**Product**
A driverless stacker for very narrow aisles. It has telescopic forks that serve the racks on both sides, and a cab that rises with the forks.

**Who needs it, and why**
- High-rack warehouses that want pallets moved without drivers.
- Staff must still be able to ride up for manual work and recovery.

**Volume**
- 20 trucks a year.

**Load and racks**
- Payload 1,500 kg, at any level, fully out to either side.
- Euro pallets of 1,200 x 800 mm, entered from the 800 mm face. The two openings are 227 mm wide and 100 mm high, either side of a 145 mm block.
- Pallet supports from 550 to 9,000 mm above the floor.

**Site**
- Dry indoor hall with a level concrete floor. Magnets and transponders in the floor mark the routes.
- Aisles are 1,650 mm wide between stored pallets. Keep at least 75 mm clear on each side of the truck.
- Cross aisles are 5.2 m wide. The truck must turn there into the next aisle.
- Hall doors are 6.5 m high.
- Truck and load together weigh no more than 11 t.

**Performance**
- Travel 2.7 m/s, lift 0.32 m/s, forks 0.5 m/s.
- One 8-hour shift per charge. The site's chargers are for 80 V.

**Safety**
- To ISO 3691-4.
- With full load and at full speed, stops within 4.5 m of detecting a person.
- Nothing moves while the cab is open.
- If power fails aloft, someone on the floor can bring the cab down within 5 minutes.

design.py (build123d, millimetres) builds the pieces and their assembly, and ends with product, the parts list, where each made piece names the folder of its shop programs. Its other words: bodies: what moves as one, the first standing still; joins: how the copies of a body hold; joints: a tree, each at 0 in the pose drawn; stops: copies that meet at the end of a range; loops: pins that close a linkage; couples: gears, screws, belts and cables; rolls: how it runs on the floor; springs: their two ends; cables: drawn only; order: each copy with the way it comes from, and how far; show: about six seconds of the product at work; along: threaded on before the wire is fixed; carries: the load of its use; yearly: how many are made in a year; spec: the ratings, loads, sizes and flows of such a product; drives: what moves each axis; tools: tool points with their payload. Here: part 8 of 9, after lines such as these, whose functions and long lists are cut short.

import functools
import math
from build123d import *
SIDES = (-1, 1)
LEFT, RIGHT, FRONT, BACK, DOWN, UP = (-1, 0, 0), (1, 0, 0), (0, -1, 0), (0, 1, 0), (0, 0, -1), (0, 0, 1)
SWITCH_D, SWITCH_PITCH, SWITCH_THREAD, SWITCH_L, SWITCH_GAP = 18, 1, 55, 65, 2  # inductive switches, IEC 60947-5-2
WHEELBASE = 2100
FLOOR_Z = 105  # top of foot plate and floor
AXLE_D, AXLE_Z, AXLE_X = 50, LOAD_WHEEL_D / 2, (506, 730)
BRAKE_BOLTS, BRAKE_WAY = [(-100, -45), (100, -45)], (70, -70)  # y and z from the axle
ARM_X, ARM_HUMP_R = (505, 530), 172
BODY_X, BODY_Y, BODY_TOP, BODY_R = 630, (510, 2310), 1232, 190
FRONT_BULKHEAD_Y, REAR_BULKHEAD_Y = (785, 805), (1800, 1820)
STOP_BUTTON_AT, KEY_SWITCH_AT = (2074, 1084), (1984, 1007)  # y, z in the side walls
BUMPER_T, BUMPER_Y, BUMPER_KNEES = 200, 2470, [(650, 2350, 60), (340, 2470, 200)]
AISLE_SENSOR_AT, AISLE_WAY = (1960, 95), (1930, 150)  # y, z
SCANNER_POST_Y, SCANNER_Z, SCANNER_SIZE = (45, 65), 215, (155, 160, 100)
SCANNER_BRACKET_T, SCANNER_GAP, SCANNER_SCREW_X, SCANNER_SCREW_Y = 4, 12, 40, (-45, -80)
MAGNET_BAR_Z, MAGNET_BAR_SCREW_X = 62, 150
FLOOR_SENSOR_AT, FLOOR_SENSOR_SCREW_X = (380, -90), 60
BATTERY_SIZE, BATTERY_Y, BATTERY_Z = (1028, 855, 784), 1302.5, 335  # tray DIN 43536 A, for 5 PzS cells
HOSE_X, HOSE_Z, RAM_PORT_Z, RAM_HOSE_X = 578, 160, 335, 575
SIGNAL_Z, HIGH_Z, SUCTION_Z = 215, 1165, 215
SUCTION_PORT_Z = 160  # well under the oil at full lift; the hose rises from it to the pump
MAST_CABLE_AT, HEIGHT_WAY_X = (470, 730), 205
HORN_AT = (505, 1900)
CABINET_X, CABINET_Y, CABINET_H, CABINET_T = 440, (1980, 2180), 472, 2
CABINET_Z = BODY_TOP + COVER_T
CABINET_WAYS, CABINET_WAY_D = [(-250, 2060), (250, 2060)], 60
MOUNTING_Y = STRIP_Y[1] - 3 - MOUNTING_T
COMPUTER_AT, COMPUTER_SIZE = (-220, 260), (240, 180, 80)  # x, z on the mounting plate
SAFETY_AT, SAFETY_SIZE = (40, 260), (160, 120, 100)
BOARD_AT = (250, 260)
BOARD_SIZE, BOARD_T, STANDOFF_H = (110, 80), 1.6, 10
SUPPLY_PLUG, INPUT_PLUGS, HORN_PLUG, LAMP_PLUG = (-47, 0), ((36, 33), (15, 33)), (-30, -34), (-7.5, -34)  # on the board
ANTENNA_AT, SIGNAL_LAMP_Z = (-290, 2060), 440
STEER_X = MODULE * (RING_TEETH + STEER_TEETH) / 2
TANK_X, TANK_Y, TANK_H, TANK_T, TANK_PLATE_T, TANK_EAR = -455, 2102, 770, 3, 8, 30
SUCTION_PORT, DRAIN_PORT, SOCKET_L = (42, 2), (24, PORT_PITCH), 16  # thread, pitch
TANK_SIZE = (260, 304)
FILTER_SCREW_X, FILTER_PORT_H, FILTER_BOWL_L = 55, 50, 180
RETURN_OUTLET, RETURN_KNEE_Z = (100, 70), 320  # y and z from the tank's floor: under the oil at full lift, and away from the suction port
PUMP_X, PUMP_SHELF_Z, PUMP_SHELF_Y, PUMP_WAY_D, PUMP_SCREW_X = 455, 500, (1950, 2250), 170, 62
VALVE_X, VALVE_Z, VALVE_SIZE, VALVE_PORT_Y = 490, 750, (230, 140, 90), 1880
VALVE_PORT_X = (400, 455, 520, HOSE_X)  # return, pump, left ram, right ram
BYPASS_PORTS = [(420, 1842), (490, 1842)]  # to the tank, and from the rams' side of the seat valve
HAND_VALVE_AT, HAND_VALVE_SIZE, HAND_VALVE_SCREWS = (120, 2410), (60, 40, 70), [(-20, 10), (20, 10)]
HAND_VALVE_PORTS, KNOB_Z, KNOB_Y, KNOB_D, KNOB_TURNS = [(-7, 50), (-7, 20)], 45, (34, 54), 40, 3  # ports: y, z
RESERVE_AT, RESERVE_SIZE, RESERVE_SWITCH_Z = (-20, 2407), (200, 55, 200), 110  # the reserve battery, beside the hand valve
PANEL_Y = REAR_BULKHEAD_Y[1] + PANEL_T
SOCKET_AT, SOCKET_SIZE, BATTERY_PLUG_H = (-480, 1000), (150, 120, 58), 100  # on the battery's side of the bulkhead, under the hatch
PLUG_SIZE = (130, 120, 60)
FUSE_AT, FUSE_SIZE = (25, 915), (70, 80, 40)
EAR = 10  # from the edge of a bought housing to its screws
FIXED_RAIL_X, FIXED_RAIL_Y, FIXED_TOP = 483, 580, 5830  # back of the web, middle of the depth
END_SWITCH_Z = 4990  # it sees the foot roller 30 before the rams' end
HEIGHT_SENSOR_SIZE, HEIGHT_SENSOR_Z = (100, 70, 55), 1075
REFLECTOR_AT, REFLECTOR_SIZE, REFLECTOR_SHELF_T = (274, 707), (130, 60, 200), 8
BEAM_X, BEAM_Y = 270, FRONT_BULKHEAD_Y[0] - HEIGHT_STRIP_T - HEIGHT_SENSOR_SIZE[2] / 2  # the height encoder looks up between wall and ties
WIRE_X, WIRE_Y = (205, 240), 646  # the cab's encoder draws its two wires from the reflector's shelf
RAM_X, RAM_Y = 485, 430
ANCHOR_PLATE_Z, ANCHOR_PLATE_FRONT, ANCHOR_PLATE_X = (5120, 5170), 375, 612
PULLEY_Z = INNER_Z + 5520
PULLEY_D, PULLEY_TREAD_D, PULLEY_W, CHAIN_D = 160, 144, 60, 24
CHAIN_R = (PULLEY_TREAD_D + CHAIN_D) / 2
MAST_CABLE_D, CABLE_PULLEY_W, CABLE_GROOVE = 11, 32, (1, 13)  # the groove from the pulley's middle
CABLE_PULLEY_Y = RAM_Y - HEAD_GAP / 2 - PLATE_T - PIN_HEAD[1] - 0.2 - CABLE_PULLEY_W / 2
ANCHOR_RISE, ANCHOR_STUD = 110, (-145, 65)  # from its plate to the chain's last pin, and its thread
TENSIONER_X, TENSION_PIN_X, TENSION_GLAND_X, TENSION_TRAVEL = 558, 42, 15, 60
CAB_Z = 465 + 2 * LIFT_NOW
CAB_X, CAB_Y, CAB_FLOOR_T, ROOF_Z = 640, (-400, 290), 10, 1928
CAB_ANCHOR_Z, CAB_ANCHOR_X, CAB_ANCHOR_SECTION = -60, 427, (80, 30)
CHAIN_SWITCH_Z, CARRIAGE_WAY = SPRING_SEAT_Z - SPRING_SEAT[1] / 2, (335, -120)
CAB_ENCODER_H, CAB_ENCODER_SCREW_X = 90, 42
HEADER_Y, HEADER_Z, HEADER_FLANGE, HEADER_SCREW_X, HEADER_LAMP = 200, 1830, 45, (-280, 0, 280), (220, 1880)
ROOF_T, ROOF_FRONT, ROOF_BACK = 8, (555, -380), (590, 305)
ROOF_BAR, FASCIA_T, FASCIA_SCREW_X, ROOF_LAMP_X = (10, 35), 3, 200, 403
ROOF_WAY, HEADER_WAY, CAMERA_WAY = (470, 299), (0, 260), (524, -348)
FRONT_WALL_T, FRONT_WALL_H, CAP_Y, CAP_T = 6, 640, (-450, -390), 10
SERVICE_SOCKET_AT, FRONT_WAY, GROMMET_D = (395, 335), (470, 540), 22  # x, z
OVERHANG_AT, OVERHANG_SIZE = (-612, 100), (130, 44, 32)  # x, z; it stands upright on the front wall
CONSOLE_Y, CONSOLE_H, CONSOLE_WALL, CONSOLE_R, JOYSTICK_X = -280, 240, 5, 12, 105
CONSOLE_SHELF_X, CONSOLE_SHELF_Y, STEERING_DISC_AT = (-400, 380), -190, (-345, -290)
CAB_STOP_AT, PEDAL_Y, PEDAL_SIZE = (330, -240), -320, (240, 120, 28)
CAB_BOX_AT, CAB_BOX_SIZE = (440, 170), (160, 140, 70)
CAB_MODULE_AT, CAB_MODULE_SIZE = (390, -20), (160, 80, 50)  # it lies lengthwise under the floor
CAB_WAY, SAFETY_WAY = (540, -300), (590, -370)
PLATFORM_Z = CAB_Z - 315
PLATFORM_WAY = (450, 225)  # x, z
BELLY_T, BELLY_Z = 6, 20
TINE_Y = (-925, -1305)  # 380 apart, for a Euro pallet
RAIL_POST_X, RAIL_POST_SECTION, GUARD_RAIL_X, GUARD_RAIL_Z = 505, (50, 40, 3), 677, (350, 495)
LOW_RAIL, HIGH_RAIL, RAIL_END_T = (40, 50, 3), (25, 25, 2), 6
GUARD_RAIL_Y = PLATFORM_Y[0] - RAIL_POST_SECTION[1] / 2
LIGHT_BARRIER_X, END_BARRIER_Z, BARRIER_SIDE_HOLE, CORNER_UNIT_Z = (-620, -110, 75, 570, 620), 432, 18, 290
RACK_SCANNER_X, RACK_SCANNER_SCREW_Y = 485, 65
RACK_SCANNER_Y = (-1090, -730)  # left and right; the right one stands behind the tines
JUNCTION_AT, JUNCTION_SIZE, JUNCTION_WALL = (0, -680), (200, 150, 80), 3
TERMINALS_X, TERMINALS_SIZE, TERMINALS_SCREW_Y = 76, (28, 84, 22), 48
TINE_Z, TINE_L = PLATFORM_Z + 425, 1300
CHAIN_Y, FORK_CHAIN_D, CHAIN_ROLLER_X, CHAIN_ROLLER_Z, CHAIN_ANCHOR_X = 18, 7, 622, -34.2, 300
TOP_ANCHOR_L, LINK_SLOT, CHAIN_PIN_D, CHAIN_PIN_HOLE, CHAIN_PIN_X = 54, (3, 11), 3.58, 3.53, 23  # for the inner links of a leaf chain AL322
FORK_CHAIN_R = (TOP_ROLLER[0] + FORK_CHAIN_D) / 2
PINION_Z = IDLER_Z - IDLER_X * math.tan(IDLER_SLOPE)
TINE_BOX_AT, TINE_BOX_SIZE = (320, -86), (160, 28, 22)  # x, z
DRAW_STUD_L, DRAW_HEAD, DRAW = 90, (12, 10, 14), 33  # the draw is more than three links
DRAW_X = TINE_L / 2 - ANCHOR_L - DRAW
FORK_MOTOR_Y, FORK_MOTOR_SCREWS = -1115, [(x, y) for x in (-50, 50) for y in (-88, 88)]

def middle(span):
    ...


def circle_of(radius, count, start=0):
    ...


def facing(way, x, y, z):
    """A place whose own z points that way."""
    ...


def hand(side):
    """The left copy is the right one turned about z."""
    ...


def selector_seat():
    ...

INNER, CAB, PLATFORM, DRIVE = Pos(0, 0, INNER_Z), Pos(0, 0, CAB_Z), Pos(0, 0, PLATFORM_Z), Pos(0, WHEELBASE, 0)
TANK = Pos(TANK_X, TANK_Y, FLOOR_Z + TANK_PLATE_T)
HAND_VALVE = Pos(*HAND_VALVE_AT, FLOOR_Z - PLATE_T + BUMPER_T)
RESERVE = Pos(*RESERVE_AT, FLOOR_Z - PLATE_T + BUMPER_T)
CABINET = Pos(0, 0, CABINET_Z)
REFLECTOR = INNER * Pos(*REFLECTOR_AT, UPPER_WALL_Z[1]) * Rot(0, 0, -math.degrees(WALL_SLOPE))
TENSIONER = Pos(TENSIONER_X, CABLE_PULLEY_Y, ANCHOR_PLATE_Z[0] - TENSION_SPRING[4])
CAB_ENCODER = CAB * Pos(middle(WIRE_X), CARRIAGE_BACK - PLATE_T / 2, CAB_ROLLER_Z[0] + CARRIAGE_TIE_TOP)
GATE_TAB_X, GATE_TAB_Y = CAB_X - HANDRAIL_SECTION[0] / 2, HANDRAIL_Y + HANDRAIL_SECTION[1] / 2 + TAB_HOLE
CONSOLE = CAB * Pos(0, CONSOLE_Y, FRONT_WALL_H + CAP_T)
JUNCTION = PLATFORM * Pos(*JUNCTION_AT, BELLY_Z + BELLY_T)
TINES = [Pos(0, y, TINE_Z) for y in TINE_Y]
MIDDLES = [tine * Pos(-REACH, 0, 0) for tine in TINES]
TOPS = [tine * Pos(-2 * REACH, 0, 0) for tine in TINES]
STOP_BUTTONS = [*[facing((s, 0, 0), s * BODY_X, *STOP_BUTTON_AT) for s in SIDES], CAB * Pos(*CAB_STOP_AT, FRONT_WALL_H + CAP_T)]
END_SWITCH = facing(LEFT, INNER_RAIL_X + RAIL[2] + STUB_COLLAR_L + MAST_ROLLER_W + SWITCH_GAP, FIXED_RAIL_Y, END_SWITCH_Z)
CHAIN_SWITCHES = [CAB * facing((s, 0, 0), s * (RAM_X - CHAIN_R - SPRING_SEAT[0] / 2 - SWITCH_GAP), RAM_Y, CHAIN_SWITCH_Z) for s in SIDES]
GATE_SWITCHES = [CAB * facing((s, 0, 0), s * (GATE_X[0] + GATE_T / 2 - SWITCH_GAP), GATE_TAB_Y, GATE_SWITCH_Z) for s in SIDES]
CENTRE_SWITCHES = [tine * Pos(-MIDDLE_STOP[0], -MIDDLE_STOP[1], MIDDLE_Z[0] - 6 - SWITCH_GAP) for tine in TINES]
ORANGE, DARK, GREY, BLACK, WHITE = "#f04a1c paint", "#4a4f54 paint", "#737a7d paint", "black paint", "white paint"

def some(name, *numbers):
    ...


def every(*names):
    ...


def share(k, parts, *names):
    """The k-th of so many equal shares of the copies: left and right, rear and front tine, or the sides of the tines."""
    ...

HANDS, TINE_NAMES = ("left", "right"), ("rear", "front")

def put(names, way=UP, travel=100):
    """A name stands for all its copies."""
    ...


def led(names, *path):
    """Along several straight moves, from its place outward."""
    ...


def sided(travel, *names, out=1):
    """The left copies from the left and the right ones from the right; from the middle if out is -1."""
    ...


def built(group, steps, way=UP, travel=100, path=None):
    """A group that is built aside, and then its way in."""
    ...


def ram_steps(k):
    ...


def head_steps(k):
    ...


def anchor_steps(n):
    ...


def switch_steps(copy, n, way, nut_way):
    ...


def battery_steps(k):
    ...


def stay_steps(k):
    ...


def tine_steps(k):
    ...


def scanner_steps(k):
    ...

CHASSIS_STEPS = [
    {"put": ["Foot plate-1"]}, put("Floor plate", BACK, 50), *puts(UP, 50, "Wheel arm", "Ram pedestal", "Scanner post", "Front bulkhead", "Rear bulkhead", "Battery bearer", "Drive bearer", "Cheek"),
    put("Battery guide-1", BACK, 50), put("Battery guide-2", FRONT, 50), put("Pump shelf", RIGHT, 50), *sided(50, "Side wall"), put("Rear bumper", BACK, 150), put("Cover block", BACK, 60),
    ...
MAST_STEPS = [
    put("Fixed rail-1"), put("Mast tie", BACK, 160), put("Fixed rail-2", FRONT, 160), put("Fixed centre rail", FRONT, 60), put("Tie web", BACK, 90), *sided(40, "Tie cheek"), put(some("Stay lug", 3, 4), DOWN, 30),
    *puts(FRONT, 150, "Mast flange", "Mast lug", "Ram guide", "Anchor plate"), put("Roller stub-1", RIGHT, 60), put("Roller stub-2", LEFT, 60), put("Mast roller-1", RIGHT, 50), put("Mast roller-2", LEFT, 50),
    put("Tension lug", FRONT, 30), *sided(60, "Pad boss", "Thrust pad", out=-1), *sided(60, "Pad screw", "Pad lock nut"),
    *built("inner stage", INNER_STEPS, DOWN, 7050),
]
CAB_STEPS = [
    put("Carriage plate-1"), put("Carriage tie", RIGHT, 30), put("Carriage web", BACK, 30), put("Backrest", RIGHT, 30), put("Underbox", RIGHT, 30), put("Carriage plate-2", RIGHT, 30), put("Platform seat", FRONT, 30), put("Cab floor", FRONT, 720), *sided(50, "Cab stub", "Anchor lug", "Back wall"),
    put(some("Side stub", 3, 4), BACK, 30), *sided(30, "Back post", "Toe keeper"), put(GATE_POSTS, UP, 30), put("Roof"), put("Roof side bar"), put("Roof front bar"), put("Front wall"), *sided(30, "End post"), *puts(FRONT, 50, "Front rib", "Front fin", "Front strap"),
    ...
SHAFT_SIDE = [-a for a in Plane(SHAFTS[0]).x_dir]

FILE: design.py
PLATFORM_STEPS = [
    put("Back plate"), put("Side beam-1", FRONT, 30), put("Cross beam", RIGHT, 30), put("Belly plate", RIGHT, 30), put("Motor plate", RIGHT, 220), put("Side beam-2", RIGHT, 30), put("Platform gusset"), put("Front beam", FRONT, 30), *sided(20, "Beam cap"),
    put("Fork pedestal"), put("Pedestal cap"), put("Rail post", FRONT, 30), put("Low rail"), put("Rail end-1", LEFT, 20), put("High rail", RIGHT, 30), put("Rail end-2", RIGHT, 20),
    put("Junction box"), put("Junction box screw", UP, 20), put("IO board-2"), put(share(1, 2, "Board screw")), put("Terminal strip"), put("Terminal strip screw"),
    *built("fork motor", [put(every("Fork motor", "Fork motor shaft")), put("Motor key-2", RIGHT, 20), put("Motor sprocket", BACK, 75), put("Hub set screw, thread lock-6", LEFT, 25)], UP, 300), put("Fork motor bolt, thread lock", UP, 35),
    *built("rear tine", tine_steps(0), UP, 400), led(share(0, 2, "Fork base screw, thread lock"), (0, 0, -45), (0, 250, 0), (0, 0, 300)),
    put("Torque limiter", FRONT, 90), put("Hub set screw, thread lock-5", SHAFT_SIDE, 45), put("Cardan shaft", FRONT, 50),
    *built("front tine", tine_steps(1), path=[[0, -60, 0], [0, 0, 400]]), led(share(1, 2, "Fork base screw, thread lock"), (0, 0, -45), (0, -250, 0), (0, 0, 300)), put(some("Hub set screw, thread lock", 3, 4), SHAFT_SIDE, 25),
    {"put": ["Drive chain-1"], "in_place": "wound"}, *[put(share(k, 2, "Rack sensor", "Rack sensor window"), (s, 0, 0), 150) for k, s in enumerate(SIDES)], put("Rack sensor screw", UP, 25), put("Post plug", DOWN, 30),
    put("Light barrier-6", LEFT, 20), put("End barrier screw", RIGHT, 20), put(every("Light barrier")[:-1], FRONT, 40), put("Light barrier screw", UP, 40),
    put("Code reader", LEFT, 30), put("Code reader screw", RIGHT, 70), put("Junction lid"), put("Junction lid screw", UP, 25),
]
CABINET_STEPS = [
    put("Cabinet shell"), put(some("Cabinet strip", 3, 4), FRONT, 200), put(some("Cabinet strip", 1, 2), FRONT, 30), *sided(20, "Cabinet side"),
    put("Antenna", UP, 30), put("Panel nut-1", DOWN, 30),
]
ORDER = [
    *CHASSIS_STEPS,
    *built("mast", MAST_STEPS, UP, 1300), led("Centre rail bolt, thread lock", (0, 110, 0), (0, 0, 1200)), put("Centre rail screw, thread lock", FRONT, 100), put("Mast bolt, thread lock", FRONT, 50),
    *ram_steps(0), *ram_steps(1), put("Ram set screw, thread lock", FRONT, 40), *[put(share(k, 2, "Port seal ring", "Port seal lip"), (s, 0, 0), 20) for k, s in enumerate(SIDES)], *sided(30, "Burst valve"), put("Bleed plug", FRONT, 20),
    *built("cab", CAB_STEPS, UP, 4500), put("Cab encoder", BACK, 400), led("Cab encoder screw", (0, 0, 30), (0, 400, 0)), *head_steps(0), *head_steps(1),
    put("Pulley pin", FRONT, 120), put("Pin washer", BACK, 20), put("Pin bolt, thread lock", BACK, 35), put("Chain guard sleeve", UP, 140), put("Chain guard screw", FRONT, 120),
    put("Cable pulley", FRONT, 30), put("Cable pulley screw, thread lock", FRONT, 60), put("Cable keeper, thread lock", FRONT, 60), *anchor_steps(1), *anchor_steps(2),
    put("Cable spring", DOWN, 30), put("Tension bar", DOWN, 30), put("Tension screw, thread lock", DOWN, 150), put("Mast cable gland", DOWN, 30), *switch_steps("Mast end switch", 1, RIGHT, RIGHT),
    put("Height reflector"), put("Reflector screw", UP, 20),
    *built("platform", PLATFORM_STEPS, FRONT, 100), led("Platform bolt, thread lock", (0, -100, 0), (0, 0, 500)),
    put("Roller track", UP, 30), put("Track screw", UP, 50), put("Battery", RIGHT, 1200), *battery_steps(0), *battery_steps(1),
    *sided(150, "Corner cover"), put("Deck", UP, 120),
    *[put(share(k, 3, "Emergency stop body", "Emergency stop button"), (s, 0, 0), 60) for k, s in enumerate(SIDES)], *sided(60, "Key switch"), put("Horn", UP, 30),
    *stay_steps(0), *stay_steps(1),
    *built("cabinet", CABINET_STEPS, BACK, 220), put("Cabinet screw", UP, 30), put("Cabinet grommet", UP, 20),
    put("Rear shelf", BACK, 60), put("Shelf screw", UP, 45), put("Hood", BACK, 280), put("Hood screw", UP, 25), put("Rear cover", BACK, 20), put("Rear cover screw", BACK, 25),
    led("Battery lid", (0, 0, 20), (1400, 0, 0)), put("Lid screw", UP, 25),
    put("Mounting plate", FRONT, 200), put("Mounting plate screw", FRONT, 25), put(every("Vehicle computer", "Safety controller"), FRONT, 200), put("Controller screw", FRONT, 200),
    put("Standoff", FRONT, 200), put("IO board-1", FRONT, 200), put(share(0, 2, "Board screw"), FRONT, 200),
    *built("cabinet door", [put("Cabinet door"), put(every("Signal lamp foot", "Red signal lamp", "Green signal lamp"), FRONT, 30), put("Panel nut-2", BACK, 30)], FRONT, 30), put("Cabinet door screw", FRONT, 20),
    *scanner_steps(0), *scanner_steps(1), put("Magnet bar", FRONT, 100), put("Magnet bar screw", FRONT, 110), put("Floor sensor", UP, 150), put("Floor sensor screw", UP, 45), *sided(110, "Aisle sensor", "Aisle sensor screw"),
]


# Chains, hoses and cables

def cable(diameter, finish, *way, radius=None):
    """Straight from corner to corner, with round bends; a name gives the body that carries the corners after it."""
    corners = []
    for item in way:
        if isinstance(item, str):
            body = item
        else:
            corners.append((body, item.position if isinstance(item, Location) else Vector(item)))
    legs = [b - a for (_, a), (_, b) in zip(corners, corners[1:])]
    room = [leg.length / (1 if k in (0, len(legs) - 1) else 2) for k, leg in enumerate(legs)]
    points = [(*corners[0], legs[0])]
    for k, (body, at) in enumerate(corners[1:-1]):
        before, after = legs[k].normalized(), legs[k + 1].normalized()
        cut = min((radius or 4.5 * diameter) * math.tan(math.radians(before.get_angle(after)) / 2), room[k], room[k + 1])
        points += [(body, at - before * cut, before), (body, at + after * cut, after)]
    points.append((*corners[-1], legs[-1]))
    points = [p for p, q in zip(points, [*points[1:], None]) if q is None or (q[1] - p[1]).length > 0.5]
    return {"d": diameter, "finish": finish, "through": [[body, [round(a, 2) for a in at], [round(a, 4) for a in heading.normalized()]] for body, at, heading in points]}


def lead(diameter, *corners, body="chassis", finish="black rubber"):
    return cable(diameter, finish, body, *corners)


def cab_lead(diameter, *corners, finish="black rubber"):
    return lead(diameter, *[CAB * Pos(*corner) for corner in corners], body="cab", finish=finish)


def platform_lead(diameter, *corners, finish="black rubber"):
    return lead(diameter, *[PLATFORM * Pos(*corner) for corner in corners], body="cab", finish=finish)

def into_cabinet(diameter, side, slot, socket, *corners, plug_y=None):
    """Along under the hood, up through its slot in one of the cabinet's two ways, and into a socket from below, or from the front as far as plug_y."""
    x, y = CABINET_WAYS[side > 0][0] + 9 * (slot % 4 - 1.5), CABINET_WAYS[side > 0][1] + 10 * (slot // 4 - 1)
    under, over = 1110 + 7 * slot, CABINET_Z + 45 + 7 * slot
    end = [(socket[0], along, CABINET_Z + socket[2]) for along in (socket[1], plug_y) if along]
    return lead(diameter, *corners, (*corners[-1][:2], under), (x, y, under), (x, y, over), (*socket[:2], over), *end)


CHAIN, RED, PURPLE = "blackened steel", "#c0281e rubber", "#8a4a8c rubber"
CAB_ANCHOR_TOP, FIXED_ANCHOR_TOP = CAB_Z + CAB_ANCHOR_Z + ANCHOR_RISE, ANCHOR_PLATE_Z[1] + ANCHOR_RISE
LIFT_CHAINS = [
    cable(CHAIN_D, CHAIN, "chassis", (s * (RAM_X + CHAIN_R), y, FIXED_ANCHOR_TOP), "inner mast", (s * (RAM_X + CHAIN_R), y, PULLEY_Z + CHAIN_R), (s * (RAM_X - CHAIN_R), y, PULLEY_Z + CHAIN_R),
          "cab", (s * (RAM_X - CHAIN_R), y, CAB_ANCHOR_TOP + 100), f"{side} chain anchor", (s * (RAM_X - CHAIN_R), y, CAB_ANCHOR_TOP), radius=CHAIN_R)
    for side, s in zip(HANDS, SIDES) for y in (RAM_Y - CHAIN_D / 2, RAM_Y + CHAIN_D / 2)
]
# Four leaf chains AL322 of 225 pitches, 9 kN each
FORK_CHAINS = [
    cable(FORK_CHAIN_D, CHAIN, f"chain tensioner {2 * k + n}", TINES[k] * hand(s) * Pos(DRAW_X - DRAW_HEAD[2], CHAIN_Y, CHAIN_ROLLER_Z - FORK_CHAIN_R),
          f"{tine} middle slide", *[MIDDLES[k] * hand(s) * Pos(-CHAIN_ROLLER_X - FORK_CHAIN_R, CHAIN_Y, CHAIN_ROLLER_Z + up * FORK_CHAIN_R) for up in SIDES],
          f"{tine} top slide", TOPS[k] * hand(s) * Pos(CHAIN_ANCHOR_X - TOP_ANCHOR_L / 2, CHAIN_Y, CHAIN_ROLLER_Z + FORK_CHAIN_R), radius=FORK_CHAIN_R)
    for k, tine in enumerate(TINE_NAMES) for n, s in enumerate((1, -1), 1)
]

VALVE_PORT_Z, RAM_PORT_Y = VALVE_Z - VALVE_SIZE[1] / 2 - 18, RAM_Y + 40
CROSSING_Y, SUCTION_Y, RISER_Y, RETURN_Z, BYPASS_KNEE, RAM_HOSE_R = 1720, 1675, 650, 580, (330, 2280), 72
CROSSING_Z = FLOOR_Z + 12  # the left ram's hose dips under the suction hose
FILTER_PORT_Z = FLOOR_Z + TANK_H + 2 * TANK_PLATE_T + FILTER_PORT_H
HOSES = [
    cable(45, "black rubber", "chassis", (TANK_X, TANK_Y - TANK_SIZE[1] / 2 - SOCKET_L - 12, SUCTION_PORT_Z), (TANK_X, SUCTION_Y, SUCTION_PORT_Z), (PUMP_X, SUCTION_Y, SUCTION_Z), (PUMP_X, WHEELBASE, SUCTION_Z), (PUMP_X, WHEELBASE, PUMP_SHELF_Z - 150), radius=135),
    lead(24, (PUMP_X, WHEELBASE - 70, PUMP_SHELF_Z - 80), (PUMP_X, VALVE_PORT_Y, PUMP_SHELF_Z - 80), (PUMP_X, VALVE_PORT_Y, VALVE_PORT_Z)),
    lead(24, (VALVE_PORT_X[0], VALVE_PORT_Y, VALVE_PORT_Z), (VALVE_PORT_X[0], VALVE_PORT_Y - 10, RETURN_Z), (TANK_X, VALVE_PORT_Y - 10, RETURN_Z), (TANK_X, VALVE_PORT_Y - 10, FILTER_PORT_Z), (TANK_X, TANK_Y - 60, FILTER_PORT_Z)),
    lead(44, TANK * Pos(0, 0, TANK_H + TANK_PLATE_T - FILTER_BOWL_L), TANK * Pos(0, 0, RETURN_KNEE_Z), TANK * Pos(0, *RETURN_OUTLET)),
    cable(20, "black rubber", "chassis", (VALVE_PORT_X[2], VALVE_PORT_Y, VALVE_PORT_Z), (VALVE_PORT_X[2], VALVE_PORT_Y, HOSE_Z), (VALVE_PORT_X[2], CROSSING_Y, HOSE_Z), (-HOSE_X, CROSSING_Y, CROSSING_Z), (-HOSE_X, BATTERY_Y, HOSE_Z), (-HOSE_X, RISER_Y, HOSE_Z), (-RAM_HOSE_X, RISER_Y, RAM_PORT_Z), (-RAM_HOSE_X, RAM_PORT_Y, RAM_PORT_Z), radius=RAM_HOSE_R),
    cable(20, "black rubber", "chassis", (HOSE_X, VALVE_PORT_Y, VALVE_PORT_Z), (HOSE_X, VALVE_PORT_Y, HOSE_Z), (HOSE_X, RISER_Y, HOSE_Z), (RAM_HOSE_X, RISER_Y, RAM_PORT_Z), (RAM_HOSE_X, RAM_PORT_Y, RAM_PORT_Z), radius=RAM_HOSE_R),
    *[lead(12, (*port, VALVE_PORT_Z), (*port, end.Z), (port[0], BYPASS_KNEE[1], end.Z), (BYPASS_KNEE[0], end.Y, end.Z), end)
      for port, end in zip(BYPASS_PORTS, [(HAND_VALVE * Pos(HAND_VALVE_SIZE[0] / 2 + 18, y, z)).position for y, z in HAND_VALVE_PORTS])],
]

# Rails
#   80 V, fused at 400 A: battery, plug (640 A), fuse and contactor feed the four inverters, in 95 and 50 mm2; the servo inverters through 40 A fuses, in 6 mm2. Neither pole lies on the frame
#     a rated lift while driving draws 335 A; the motors' currents below are peaks in their phases
#     the reserve battery, 77 V, joins behind the main fuse, in 6 mm2, and charges from there; its switch reports to the safety controller
#   24 V, 20 A: the converter, fed ahead of the contactor, supplies computer, safety controller, brakes, boards and sensors
#   3.3 V, 0.1 A: made on each IO board
# Drivers and inputs
#   traction motor: traction inverter, 3 x 25 mm2, 250 A; its encoder, its brake and the two load wheel brakes: safety controller
#   pump motor: pump inverter, 3 x 50 mm2, 380 A; the valve coils: safety controller
#   steering motor and its encoder: servo inverter 1, 30 A; the encoder's second channel: safety controller
#   fork motor and its brake: servo inverter 2, 30 A, through the mast's power cable, cab terminal box and junction box; its encoder: CAN, at the terminal strip
#   the chassis' stop buttons, key switches, both scanners, height encoder and mast end switch: safety controller, which drops the contactor, the brakes and the seat valve
#   the cab's stop button, dead-man pedal, mode selector, gate switches, chain switches and encoder, and the centre switches: cab safety module, through the cab terminal box
#     the module reports to the safety controller by safe CAN; only the stop button is also wired through
#     so the mast's control cable has ten cores: 24 V (2 x 1.5 mm2), CAN (2), stop button (4), and one pair of Ethernet for the cameras (2)
#     nothing moves with a gate open, nor by hand without the pedal; a slack chain stops lowering, and keeps the reserve battery from drawing the tines in; travel needs the tines centred, and is held to 0.7 m/s with the cab over 3 m
#   horn, signal lamp and aisle sensors: IO board 1; magnet bar (the guidance), floor sensors (the place in the aisle) and antenna: vehicle computer
#   light barriers: IO board 2, three on each of its two input plugs; the board's supply, rack sensors and code reader: 24 V and CAN, at the terminal strip in the junction box
#   joysticks, steering disc, cameras, work lamps, overhang sensor and platform socket: cab terminal box
WIRING_Y, PHASE_Y = 1868, 1978
BATTERY_POLE, BATTERY_LEAD_Z = (BATTERY_Y + 250, BATTERY_Z + BATTERY_SIZE[2] - 40), 1145
SOCKET_SIDE = SOCKET_AT[0] + SOCKET_SIZE[0] / 2 - 2 * EAR
RESERVE_RISER = [(RESERVE_AT[1], RESERVE.position.Z + RESERVE_SIZE[2]), (RESERVE_AT[1], 985), (2260, 985)]  # y, z
POWER = [
    *[lead(18, *corners, finish=finish) for s, finish in zip(SIDES, ("black rubber", RED)) for corners in (
        [(s * 25, *BATTERY_POLE), *[(x + s * 25, y, BATTERY_LEAD_Z) for x, y in ((0, BATTERY_POLE[0]), (0, 1673 + s * 11), (SOCKET_AT[0], 1673 + s * 11), (SOCKET_AT[0], REAR_BULKHEAD_Y[0] - SOCKET_SIZE[2]))]],
        [(SOCKET_SIDE, 1765, SOCKET_AT[1] - s * 15), (-330, 1765, SOCKET_AT[1] - s * 15), (s * 25, 1743, HIGH_Z), (s * 25, WIRING_Y, HIGH_Z), (s * 25, WIRING_Y, 1100)],
    )],
    lead(18, (25, 1853, 980), (25, 1853, 955), finish=RED), lead(18, (25, 1853, 875), (25, 1853, 835), finish=RED),
    *[lead(14, (s * 45, WIRING_Y, 815), (s * 130, WIRING_Y, 815), (s * 130, WIRING_Y, 880), finish=RED) for s in SIDES],
    *[lead(6, (s * a, WIRING_Y, 770), (s * b, WIRING_Y, 770), finish=RED) for s in SIDES for a, b in ((45, 93), (123, 170))],
    *[lead(14, (s * 45, WIRING_Y, 1040), (s * 105, WIRING_Y, 1040)) for s in SIDES],
    *[lead(6, (s * 250, WIRING_Y, 880), (s * 250, WIRING_Y, 835)) for s in SIDES],
    lead(5, (10, 1850, 915), (-72, 1850, 915), (-72, 1850, 710), finish=RED), lead(5, (-190, WIRING_Y, 705), (-190, WIRING_Y, 670), (-80, WIRING_Y, 670)),
    *[lead(12, (-150, 1915, z), (-150, PHASE_Y, z), (-55, PHASE_Y, z), finish=ORANGE) for z in (886, 900, 914)],
    *[lead(14, (270 - 18 * k, 1915, 940 + 18 * k), (270 - 18 * k, PHASE_Y, 940 + 18 * k), (270 - 18 * k, PHASE_Y, 846 - 16 * k), (400, PHASE_Y, 846 - 16 * k), finish=ORANGE) for k in range(3)],
    lead(10, (-230, 1890, 740), (-230, 1940, 740), (STEER_X, 1940, 740), (STEER_X, WHEELBASE - 56, 740), finish=ORANGE),
    lead(6, *[(37, *at) for at in RESERVE_RISER], (37, 2260, 1085), (37, PANEL_Y + PLUG_SIZE[2], 1085)),  # reserve battery, to the terminal and behind the main fuse
    lead(6, *[(25, *at) for at in RESERVE_RISER], (25, 2260, 1085), (25, 1910, 1085), (25, 1910, 890), (25, PANEL_Y + FUSE_SIZE[2], 890), finish=RED),
]

PLATFORM_WAY_Z, CAB_BOX_BACK = PLATFORM_Z + PLATFORM_WAY[1], CAB_BOX_AT[1] + CAB_BOX_SIZE[1] / 2
GLAND_FRONT, GLAND_BACK, GLAND_HEIGHT = JUNCTION_AT[1] - 90, JUNCTION_AT[1] + 90, BELLY_Z + BELLY_T + 45
LOOP_Y, LOOP_Z = 640, (4780, 5050)


def mast_cable(s, *corners):
    """Up through the ties, round a slack loop into the tension bar, over the pulley, and into its gland in the cab's terminal box."""
    x, gland, y, z = MAST_CABLE_AT[0] + 7 * s, TENSIONER_X + s * TENSION_GLAND_X, CABLE_PULLEY_Y + s * middle(CABLE_GROOVE), CAB_Z - 42 + 7 * s
    return cable(MAST_CABLE_D, "black rubber", "chassis", *corners, (x, *corners[-1][1:]), *[(x, corners[-1][1], HIGH_Z)] * (corners[-1][2] != HIGH_Z), (x, MAST_CABLE_AT[1], HIGH_Z),
                 (x, MAST_CABLE_AT[1], LOOP_Z[1]), (gland, LOOP_Y, LOOP_Z[1]), (gland, LOOP_Y, LOOP_Z[0]), (gland, CABLE_PULLEY_Y, LOOP_Z[0]),
                 "cable tensioner", *[TENSIONER * Pos(s * TENSION_GLAND_X, 0, up) for up in (-50, 175)],
                 "inner mast", (RAM_X + CHAIN_R, y, PULLEY_Z - CHAIN_R), (RAM_X + CHAIN_R, y, PULLEY_Z + CHAIN_R), (RAM_X - CHAIN_R, y, PULLEY_Z + CHAIN_R),
                 "cab", (RAM_X - CHAIN_R, y, z), (RAM_X - CHAIN_R, CAB_BOX_BACK, z), radius=CHAIN_R)


MAST_CABLES = [
    mast_cable(-1, (290, 1875, 770), (345, 1875, 770), (345, 1875, 1040)),  # power
    mast_cable(1, *[(x, CABINET_WAYS[1][1] + 19, z) for x, z in ((SAFETY_AT[0] + 50, CABINET_Z + SAFETY_AT[1] - SAFETY_SIZE[1] / 2), (SAFETY_AT[0] + 50, CABINET_Z + 145), (CABINET_WAYS[1][0], CABINET_Z + 145), (CABINET_WAYS[1][0], HIGH_Z))]),  # control
    lead(14, (PLATFORM_WAY[0], CAB_BOX_AT[1] - CAB_BOX_SIZE[1] / 2, CAB_Z - 40), (PLATFORM_WAY[0], 0, CAB_Z - 40), (PLATFORM_WAY[0], -150, PLATFORM_WAY_Z), (PLATFORM_WAY[0], -520, PLATFORM_WAY_Z),
         (50, -520, PLATFORM_WAY_Z), (50, -520, PLATFORM_Z + GLAND_HEIGHT), (50, GLAND_BACK, PLATFORM_Z + GLAND_HEIGHT), body="cab"),
]

FORK_MOTOR_Z = TINE_Z + PINION_Z - 20 - PLATFORM_Z
RAIL_SENSOR_Z = GUARD_RAIL_Z[1] - HIGH_RAIL[1] - 30
READER_PLUG_X, TINE_BOX_UNDER = RAIL_POST_X - RAIL_POST_SECTION[0] / 2 - 26, TINE_BOX_AT[1] - TINE_BOX_SIZE[1] / 2
PLATFORM_CABLES = [
    *[platform_lead(d, (50 + off, GLAND_FRONT, GLAND_HEIGHT), (50 + off, -850, GLAND_HEIGHT), (50 + off, -850, -10), (x, -1080, low), (x, -1215, low), (110 + 4 * off, -1225 + 2 * off, -10), (110 + 4 * off, -1225 + 2 * off, FORK_MOTOR_Z + 4 * off),
                    (end, -1225 + 2 * off, FORK_MOTOR_Z + 4 * off), (end, FORK_MOTOR_Y - reach, FORK_MOTOR_Z), finish=finish)
      for d, off, x, low, end, reach, finish in ((9, 3, 330, -35, 380, 62, "black rubber"), (6, -4.5, 270, -55, 425, 62, PURPLE))],
    platform_lead(6, (-53, GLAND_FRONT, GLAND_HEIGHT), (-53, -810, GLAND_HEIGHT), (-53, -810, 135), (-395, -810, 135), (-395, RACK_SCANNER_Y[0], 135), (51 - RACK_SCANNER_X, RACK_SCANNER_Y[0], 135), finish=PURPLE),
    platform_lead(6, (0, GLAND_BACK, GLAND_HEIGHT), (0, -554, GLAND_HEIGHT), (0, -554, 132), (400, -554, 132), (400, RACK_SCANNER_Y[1], 132), (RACK_SCANNER_X - 51, RACK_SCANNER_Y[1], 132), finish=PURPLE),
    platform_lead(6, (3, GLAND_FRONT, GLAND_HEIGHT), (3, -840, GLAND_HEIGHT), (3, -840, 118), (-300, -840, 118), (-300, -1700, 118), (READER_PLUG_X, -1700, 118), (READER_PLUG_X, GUARD_RAIL_Y, 118), (READER_PLUG_X, GUARD_RAIL_Y, CORNER_UNIT_Z - 108)),
    *[platform_lead(5, (gland, GLAND_FRONT, GLAND_HEIGHT), (gland, y, GLAND_HEIGHT), (gland, y, 118), (x, y, 118), (x, front, 118), (riser, front, 118), (riser, front, RAIL_SENSOR_Z),
                    (sensor - s * 60, front, RAIL_SENSOR_Z), (sensor - s * 35, GUARD_RAIL_Y, RAIL_SENSOR_Z), (sensor - s * 18, GUARD_RAIL_Y, RAIL_SENSOR_Z))
      for s, gland, y, x, front, riser, sensor in ((-1, -47, -824, -316, -1795, -RAIL_POST_X, LIGHT_BARRIER_X[0]), (1, -3, -832, -308, -1775, 400, LIGHT_BARRIER_X[3]))],
    *[platform_lead(4, (LIGHT_BARRIER_X[k] + 18, GUARD_RAIL_Y, RAIL_SENSOR_Z + 22), (LIGHT_BARRIER_X[k + 1] - 18, GUARD_RAIL_Y, RAIL_SENSOR_Z + 22)) for k in (0, 2, 3)],
    platform_lead(4, *[(x, GUARD_RAIL_Y + y, RAIL_SENSOR_Z + 22) for x, y in ((LIGHT_BARRIER_X[0] - 18, 0), (-654, 0), (-654, 34), (-700, 34), (-700, 6))], (-700, GUARD_RAIL_Y + 6, END_BARRIER_Z)),
    *[platform_lead(4, (-50 + off, GLAND_BACK, GLAND_HEIGHT), (-50 + off, -560, GLAND_HEIGHT), (-50 + off, -560, 132 + off), (368 + off, -560, 132 + off), (368 + off, y - 50, 132 + off), (368 + off, y - 50, TINE_Z - PLATFORM_Z + TINE_BOX_UNDER))
      for off, y in zip((3, -3), TINE_Y)],
    *[lead(4, switch * Pos(0, 0, -SWITCH_L), switch * Pos(0, 0, -SWITCH_L - 25), *[tine * Pos(x, -51, z) for x, z in ((-585, -168), (-585, -105), (195, -105), (230, -125), (275, -125), (275, TINE_BOX_UNDER))], body="cab")
      for tine, switch in zip(TINES, CENTRE_SWITCHES)],
]

SHELF_UNDER, ROOF_TOP, LAMP_Z = FRONT_WALL_H - 45, ROOF_Z + ROOF_T, ROOF_Z + ROOF_T + ROOF_BAR[1] / 2
OVERHANG_LEAD_Y = CAB_Y[0] - 22


def roof_riser(slot):
    """From the terminal box up behind the back wall, and through the roof."""
    x, y = ROOF_WAY[0] + 5.5 * slot, ROOF_WAY[1]
    return [(x, CAB_BOX_BACK, -35), (x, y, -35), (x, y, ROOF_TOP + 24)]


def tail_of(place, reach):
    """Where a lead leaves the back of a switch on the cab, and its first corner."""
    return [tuple((place * Pos(0, 0, -reach - more)).position - CAB.position) for more in (0, 25)]


def through_floor(slot, *corners):
    """Down through its slot in the safety way, and under the floor to the terminal box."""
    x, y = (a + b for a, b in zip(SAFETY_WAY, circle_of(5.5, 5, 10)[slot]))
    z = -24 - 6 * slot
    return cab_lead(4, *corners, (x, y, corners[-1][2]), (x, y, z), (x, 200, z), (CAB_BOX_AT[0] + CAB_BOX_SIZE[0] / 2 - 2 * EAR, 200, z))


def through_carriage(slot, *corners):
    """Through its slot in the right carriage plate's way, and up into the terminal box."""
    y, z = (a + b for a, b in zip(CARRIAGE_WAY, circle_of(6, 4, 15)[slot]))
    x = CAB_BOX_AT[0] + 10 * slot
    return cab_lead(4, *corners, (corners[-1][0], y, z), (x, y, z), (x, 215, z), (x, 215, -CAB_BOX_SIZE[2]))


CAB_CABLES = [
    cab_lead(8, (500, 130, -35), (CAB_WAY[0], 130, -35), (*CAB_WAY, -35), (*CAB_WAY, SHELF_UNDER), (JOYSTICK_X, CONSOLE_Y, SHELF_UNDER), (JOYSTICK_X, CONSOLE_Y, FRONT_WALL_H + CAP_T + CONSOLE_H - 22)),
    cab_lead(5, *[(s * JOYSTICK_X + x, CONSOLE_Y, FRONT_WALL_H + CAP_T + CONSOLE_H - z) for s, x, z in ((1, -5, 22), (1, -5, 70), (-1, 5, 70), (-1, 5, 22))]),
    cab_lead(5, (-JOYSTICK_X, CONSOLE_Y, FRONT_WALL_H + CAP_T + CONSOLE_H - 22), (-JOYSTICK_X, CONSOLE_Y, SHELF_UNDER), (*STEERING_DISC_AT, SHELF_UNDER), (*STEERING_DISC_AT, FRONT_WALL_H - 2)),
    cab_lead(7, (500, 150, -50), (CAB_WAY[0] + 20, 150, -50), (CAB_WAY[0] + 20, -250, -50), (CAB_WAY[0], CAB_WAY[1] - 6, -50), (CAB_WAY[0], CAB_WAY[1] - 6, 300), (FRONT_WAY[0], -340, FRONT_WAY[1]), (FRONT_WAY[0], -450, FRONT_WAY[1]),
             (SERVICE_SOCKET_AT[0], -435, FRONT_WAY[1] - 60), (SERVICE_SOCKET_AT[0], -435, SERVICE_SOCKET_AT[1] + PLUG_SIZE[1] / 2), finish="white rubber"),
    *[cab_lead(5, *roof_riser(s), (s * CAMERA_WAY[0], 100, ROOF_TOP + 24), (s * CAMERA_WAY[0], CAMERA_WAY[1], ROOF_TOP + 24), (s * CAMERA_WAY[0], CAMERA_WAY[1], ROOF_Z)) for s in SIDES],
    *[cab_lead(3, (s * (CAMERA_WAY[0] - 4.5), CAMERA_WAY[1], ROOF_Z), (s * (CAMERA_WAY[0] - 4.5), CAMERA_WAY[1], LAMP_Z), (s * ROOF_LAMP_X, CAMERA_WAY[1], LAMP_Z), (s * ROOF_LAMP_X, ROOF_FRONT[1] + 11, LAMP_Z)) for s in SIDES],
    cab_lead(5, *roof_riser(0), (*HEADER_WAY, ROOF_TOP + 24), (*HEADER_WAY, HEADER_LAMP[1]), (HEADER_LAMP[0], HEADER_WAY[1], HEADER_LAMP[1]), (HEADER_LAMP[0], HEADER_Y + 14, HEADER_LAMP[1])),
    cab_lead(3, *[(s * HEADER_LAMP[0], HEADER_Y + y, HEADER_LAMP[1] - 2) for s, y in ((1, 14), (1, 36), (-1, 36), (-1, 14))]),
    through_floor(0, *tail_of(GATE_SWITCHES[1], SWITCH_L), (558, GATE_TAB_Y, 880), (603, -405, 830), (603, -405, 720), (625, -378, 680), (625, -378, SHELF_UNDER)),
    through_floor(1, *tail_of(STOP_BUTTONS[2], 45)),
    through_floor(2, *tail_of(CONSOLE * selector_seat(), 18), *[(-JOYSTICK_X + 4.7, CONSOLE_Y, z) for z in (FRONT_WALL_H + 80, SHELF_UNDER - 25)]),
    through_floor(3, *tail_of(GATE_SWITCHES[0], SWITCH_L), (-558, GATE_TAB_Y, 880), (-603, -405, 830), (-603, -405, 720), (-603, -385, 680), (-603, -385, SHELF_UNDER + 20)),
    through_floor(4, (PEDAL_SIZE[0] / 2 - 2 * EAR, -370, 28), (130, -370, 28), (170, -390, 28), (530, -390, 28)),
    *[through_carriage(k, *tail_of(switch, SWITCH_L)) for k, switch in enumerate(CHAIN_SWITCHES)],
    through_carriage(2, *tail_of(CAB_ENCODER * facing(BACK, 0, 0, CAB_ENCODER_H / 2), 50)),
    through_carriage(3, *[(OVERHANG_AT[0], y, z) for y, z in ((OVERHANG_LEAD_Y, OVERHANG_AT[1] - OVERHANG_SIZE[0] / 2 + 2 * EAR), (OVERHANG_LEAD_Y, -12), (-340, -12))], (-360, -340, -12), (-360, 280, -12)),
    cab_lead(16, *[(CAB_MODULE_AT[0] + 20, y, -28) for y in (CAB_MODULE_AT[1] + CAB_MODULE_SIZE[0] / 2 - 2 * EAR, CAB_BOX_AT[1] - CAB_BOX_SIZE[1] / 2)]),  # the safety module's inputs, supply and buses
    *[cable(1, "steel", "cab", (x, WIRE_Y, CAB_ENCODER.position.Z + CAB_ENCODER_H), "inner mast", (x, WIRE_Y, REFLECTOR.position.Z + REFLECTOR_SHELF_T)) for x in WIRE_X],  # the encoder's draw wires
]

SIGNAL_X, FLOOR_RUN_Z = -HOSE_X, FLOOR_Z + 5
SAFETY_SOCKETS = [(SAFETY_AT[0] - 50 + 10 * k, y, SAFETY_AT[1] - SAFETY_SIZE[1] / 2) for y in (2110, 2095) for k in range(11)]
COMPUTER_SOCKETS = [(COMPUTER_AT[0] + 40 + 15 * k, 2125, COMPUTER_AT[1] - COMPUTER_SIZE[1] / 2) for k in range(4)]
PLUG_H = STANDOFF_H + BOARD_T + 6
PLUG_Y = MOUNTING_Y - PLUG_H
BOARD_SOCKETS = [(BOARD_AT[0] + x, PLUG_Y - 28, BOARD_AT[1] + y) for x, y in (*INPUT_PLUGS, HORN_PLUG, LAMP_PLUG, SUPPLY_PLUG)]
SCANNER_SOCKET = (SCANNER_SIZE[0] / 2, SCANNER_BRACKET_T + SCANNER_GAP + 18, SCANNER_Z - 80)
TERMINALS_TOP = STANDOFF_H + TERMINALS_SIZE[2]
# Side, gland, terminal and height: supply and CAN, the two centre switches, the two rack sensors, code reader, fork encoder
TERMINAL_LEADS = [(1, 45, 10, 62), (1, -47, 30, 70), (1, -53, 20, 70), (1, 0, 38, 64), (-1, -53, -30, 72), (-1, 3, -20, 66), (-1, 45.5, -10, 60)]


def from_front(off, up, *corners):
    """Along the foot plate, under the mast, and so far off the middle of the signal way beside the battery."""
    x, y, riser, z = corners[-1][0], 715 + off + 2 * up, -500 + off + 2 * up, SIGNAL_Z + up
    return [*corners, (x, y, FLOOR_RUN_Z), (riser, y, FLOOR_RUN_Z), (riser, y + 25, z), (SIGNAL_X + off, y + 25, z), (SIGNAL_X + off, 1865 - up, z)]


SIGNALS = [
    into_cabinet(7, -1, 0, SAFETY_SOCKETS[0], *from_front(-5, 0, (-SCANNER_SOCKET[0], SCANNER_POST_Y[0] - SCANNER_SOCKET[1], SCANNER_SOCKET[2]), (-120, SCANNER_POST_Y[0] - SCANNER_SOCKET[1], SCANNER_SOCKET[2]), (-120, 110, FLOOR_RUN_Z))),
    into_cabinet(6, -1, 8, COMPUTER_SOCKETS[0], *from_front(5, 0, (-135, -215, MAGNET_BAR_Z + 24), (-135, -215, FLOOR_RUN_Z + 4), (-135, -60, FLOOR_RUN_Z))),
    *[lead(5, (s * 170, -215, MAGNET_BAR_Z + 24), (s * 170, -215, FLOOR_Z + 14), *[(s * x, FLOOR_SENSOR_AT[1] - 18, FLOOR_Z + 14) for x in (170, FLOOR_SENSOR_AT[0] - 45)]) for s in SIDES],
    *[into_cabinet(5, -1, 6 + k, SAFETY_SOCKETS[11 + k], *from_front(0, 8 * s, *[(s * x, BRAKE_WAY[0], AXLE_Z + BRAKE_WAY[1]) for x in (ARM_X[1], 470)], (50 * s - 150, 300, FLOOR_RUN_Z))) for k, s in enumerate(SIDES)],  # wheel brakes
    into_cabinet(6, -1, 1, SAFETY_SOCKETS[1], (-SCANNER_SOCKET[0], BUMPER_Y + SCANNER_SOCKET[1], SCANNER_SOCKET[2]), (-105, BUMPER_Y + SCANNER_SOCKET[1], SCANNER_SOCKET[2]), (-100, BUMPER_Y + SCANNER_SOCKET[1], SCANNER_Z),
                 (-100, 2345, SCANNER_Z), (-100, 2345, 960), (-100, 2250, 960)),
    *[into_cabinet(5, s, 2 + k, SAFETY_SOCKETS[5 + s * (3 - k)], (s * (BODY_X - 45), y, z), (s * 500, y, z)) for s in SIDES for k, (y, z) in enumerate((STOP_BUTTON_AT, KEY_SWITCH_AT))],
    into_cabinet(5, -1, 4, SAFETY_SOCKETS[4], (-20, 1900, 800), (-20, 1925, 800)),  # contactor coil
    into_cabinet(7, -1, 5, SAFETY_SOCKETS[5], (-70, 1890, 670), (-70, 1922, 670)),  # 24 V
    into_cabinet(5, 1, 4, SAFETY_SOCKETS[6], (82.5, WHEELBASE, 990), (125, WHEELBASE, 990)),  # brake
    into_cabinet(5, 1, 1, SAFETY_SOCKETS[21], *[(50, *at) for at in RESERVE_RISER]),  # reserve battery's switch
    into_cabinet(5, 1, 5, SAFETY_SOCKETS[9], (0, WHEELBASE + 29, 1040), (0, WHEELBASE + 70, 1040)),  # traction encoder
    into_cabinet(6, 1, 6, SAFETY_SOCKETS[10], (VALVE_X + 60, 1865, VALVE_Z + 140), (VALVE_X + 60, 1865, 950), (VALVE_X + 60, 1930, 1020)),
    into_cabinet(6, -1, 9, SAFETY_SOCKETS[13], (BEAM_X - HEIGHT_SENSOR_SIZE[0] / 2 + 2 * EAR, 745, HEIGHT_SENSOR_Z), (HEIGHT_WAY_X, 745, HEIGHT_SENSOR_Z), (HEIGHT_WAY_X, 745, HIGH_Z), (HEIGHT_WAY_X, 1935, HIGH_Z), (150, 1935, 1120), (95, 1935, 1120)),
    into_cabinet(6, -1, 10, COMPUTER_SOCKETS[2], (-200, 1875, 1100)),  # CAN to the inverters, and from one to the next
    lead(5, (-130, 1895, 1100), (-130, 1895, 1130), (130, 1895, 1130), (130, 1895, 1100), finish=PURPLE),
    *[lead(5, (s * 210, WIRING_Y, 880), (s * 210, WIRING_Y, 835), finish=PURPLE) for s in SIDES],
    lead(5, (-200, 1890, 715), (-200, 1952, 715), (STEER_X - 40, 1952, 715), (STEER_X - 40, 2000, 920), (STEER_X, 2000, 920), (STEER_X, WHEELBASE - 38, 920)),  # steering encoder
    into_cabinet(5, 1, 0, SAFETY_SOCKETS[17], (STEER_X, WHEELBASE + 38, 920), (STEER_X, WHEELBASE + 80, 920)),  # its second channel
    into_cabinet(5, 1, 7, SAFETY_SOCKETS[18], END_SWITCH * Pos(0, 0, -SWITCH_L), (TENSIONER_X, FIXED_RAIL_Y, END_SWITCH_Z), *[(x, MAST_CABLE_AT[1] + 11, z) for x, z in ((TENSIONER_X, END_SWITCH_Z), (MAST_CABLE_AT[0], END_SWITCH_Z), (MAST_CABLE_AT[0], HIGH_Z + 11))],
                 (MAST_CABLE_AT[0], 1900, HIGH_Z + 11), (400, 1960, HIGH_Z + 35)),  # mast end switch
    lead(5, (PUMP_X, 1975, 860), (PUMP_X, 1975, 1060), (280, 1975, 1060), (280, 1915, 1060)),  # pump speed
    *[into_cabinet(5, 1, 8 + k, BOARD_SOCKETS[k], (s * 670, AISLE_WAY[0], AISLE_SENSOR_AT[1] + 22), (s * 670, *AISLE_WAY), (s * 590, *AISLE_WAY), plug_y=PLUG_Y) for k, s in enumerate(SIDES)],
    into_cabinet(5, 1, 10, BOARD_SOCKETS[2], (-HORN_AT[0], HORN_AT[1], CABINET_Z - 20), plug_y=PLUG_Y),

    *[lead(5, *[CABINET * Pos(*corner) for corner in corners]) for corners in (
        [(*ANTENNA_AT, CABINET_H - 18), (*ANTENNA_AT, 410), (ANTENNA_AT[0], 2110, 395), (ANTENNA_AT[0], 2110, 350)],
        [(-120, 2110, 260), (-20, 2110, 260)],
        [(SAFETY_AT[0] + SAFETY_SIZE[0] / 2 - 2 * EAR, *BOARD_SOCKETS[4][1:]), BOARD_SOCKETS[4], (BOARD_SOCKETS[4][0], PLUG_Y, BOARD_SOCKETS[4][2])],
        [(0, CABINET_Y[0] + 18, SIGNAL_LAMP_Z), (0, BOARD_SOCKETS[3][1], SIGNAL_LAMP_Z - 30), (*BOARD_SOCKETS[3][:2], SIGNAL_LAMP_Z - 30), BOARD_SOCKETS[3], (BOARD_SOCKETS[3][0], PLUG_Y, BOARD_SOCKETS[3][2])],
    )],
    *[lead(d, *[JUNCTION * Pos(*corner) for corner in corners], body="cab") for d, corners in (
        (9, [(53, 90, 45), (53, -90, 45)]),  # on to the fork motor
        *[(4, [(x, s * 90, 45), (x, s * 55, 45), (min(x, 25), y, z), (TERMINALS_X, y, z), (TERMINALS_X, y, TERMINALS_TOP)]) for s, x, y, z in TERMINAL_LEADS],
        (4, [(TERMINALS_X, 0, TERMINALS_TOP), (TERMINALS_X, 0, 62), (*SUPPLY_PLUG, 62), (*SUPPLY_PLUG, PLUG_H)]),  # the board's supply and CAN
        *[(4, [(x, -90, 45), (x, -40, 45), (*plug, 45), (*plug, PLUG_H)]) for x, plug in zip((-3, -47), INPUT_PLUGS)],  # light barriers
    )],
]
CABLES = [*LIFT_CHAINS, *FORK_CHAINS, *HOSES, *POWER, *MAST_CABLES, *PLATFORM_CABLES, *CAB_CABLES, *SIGNALS]

PAYLOAD = 1500
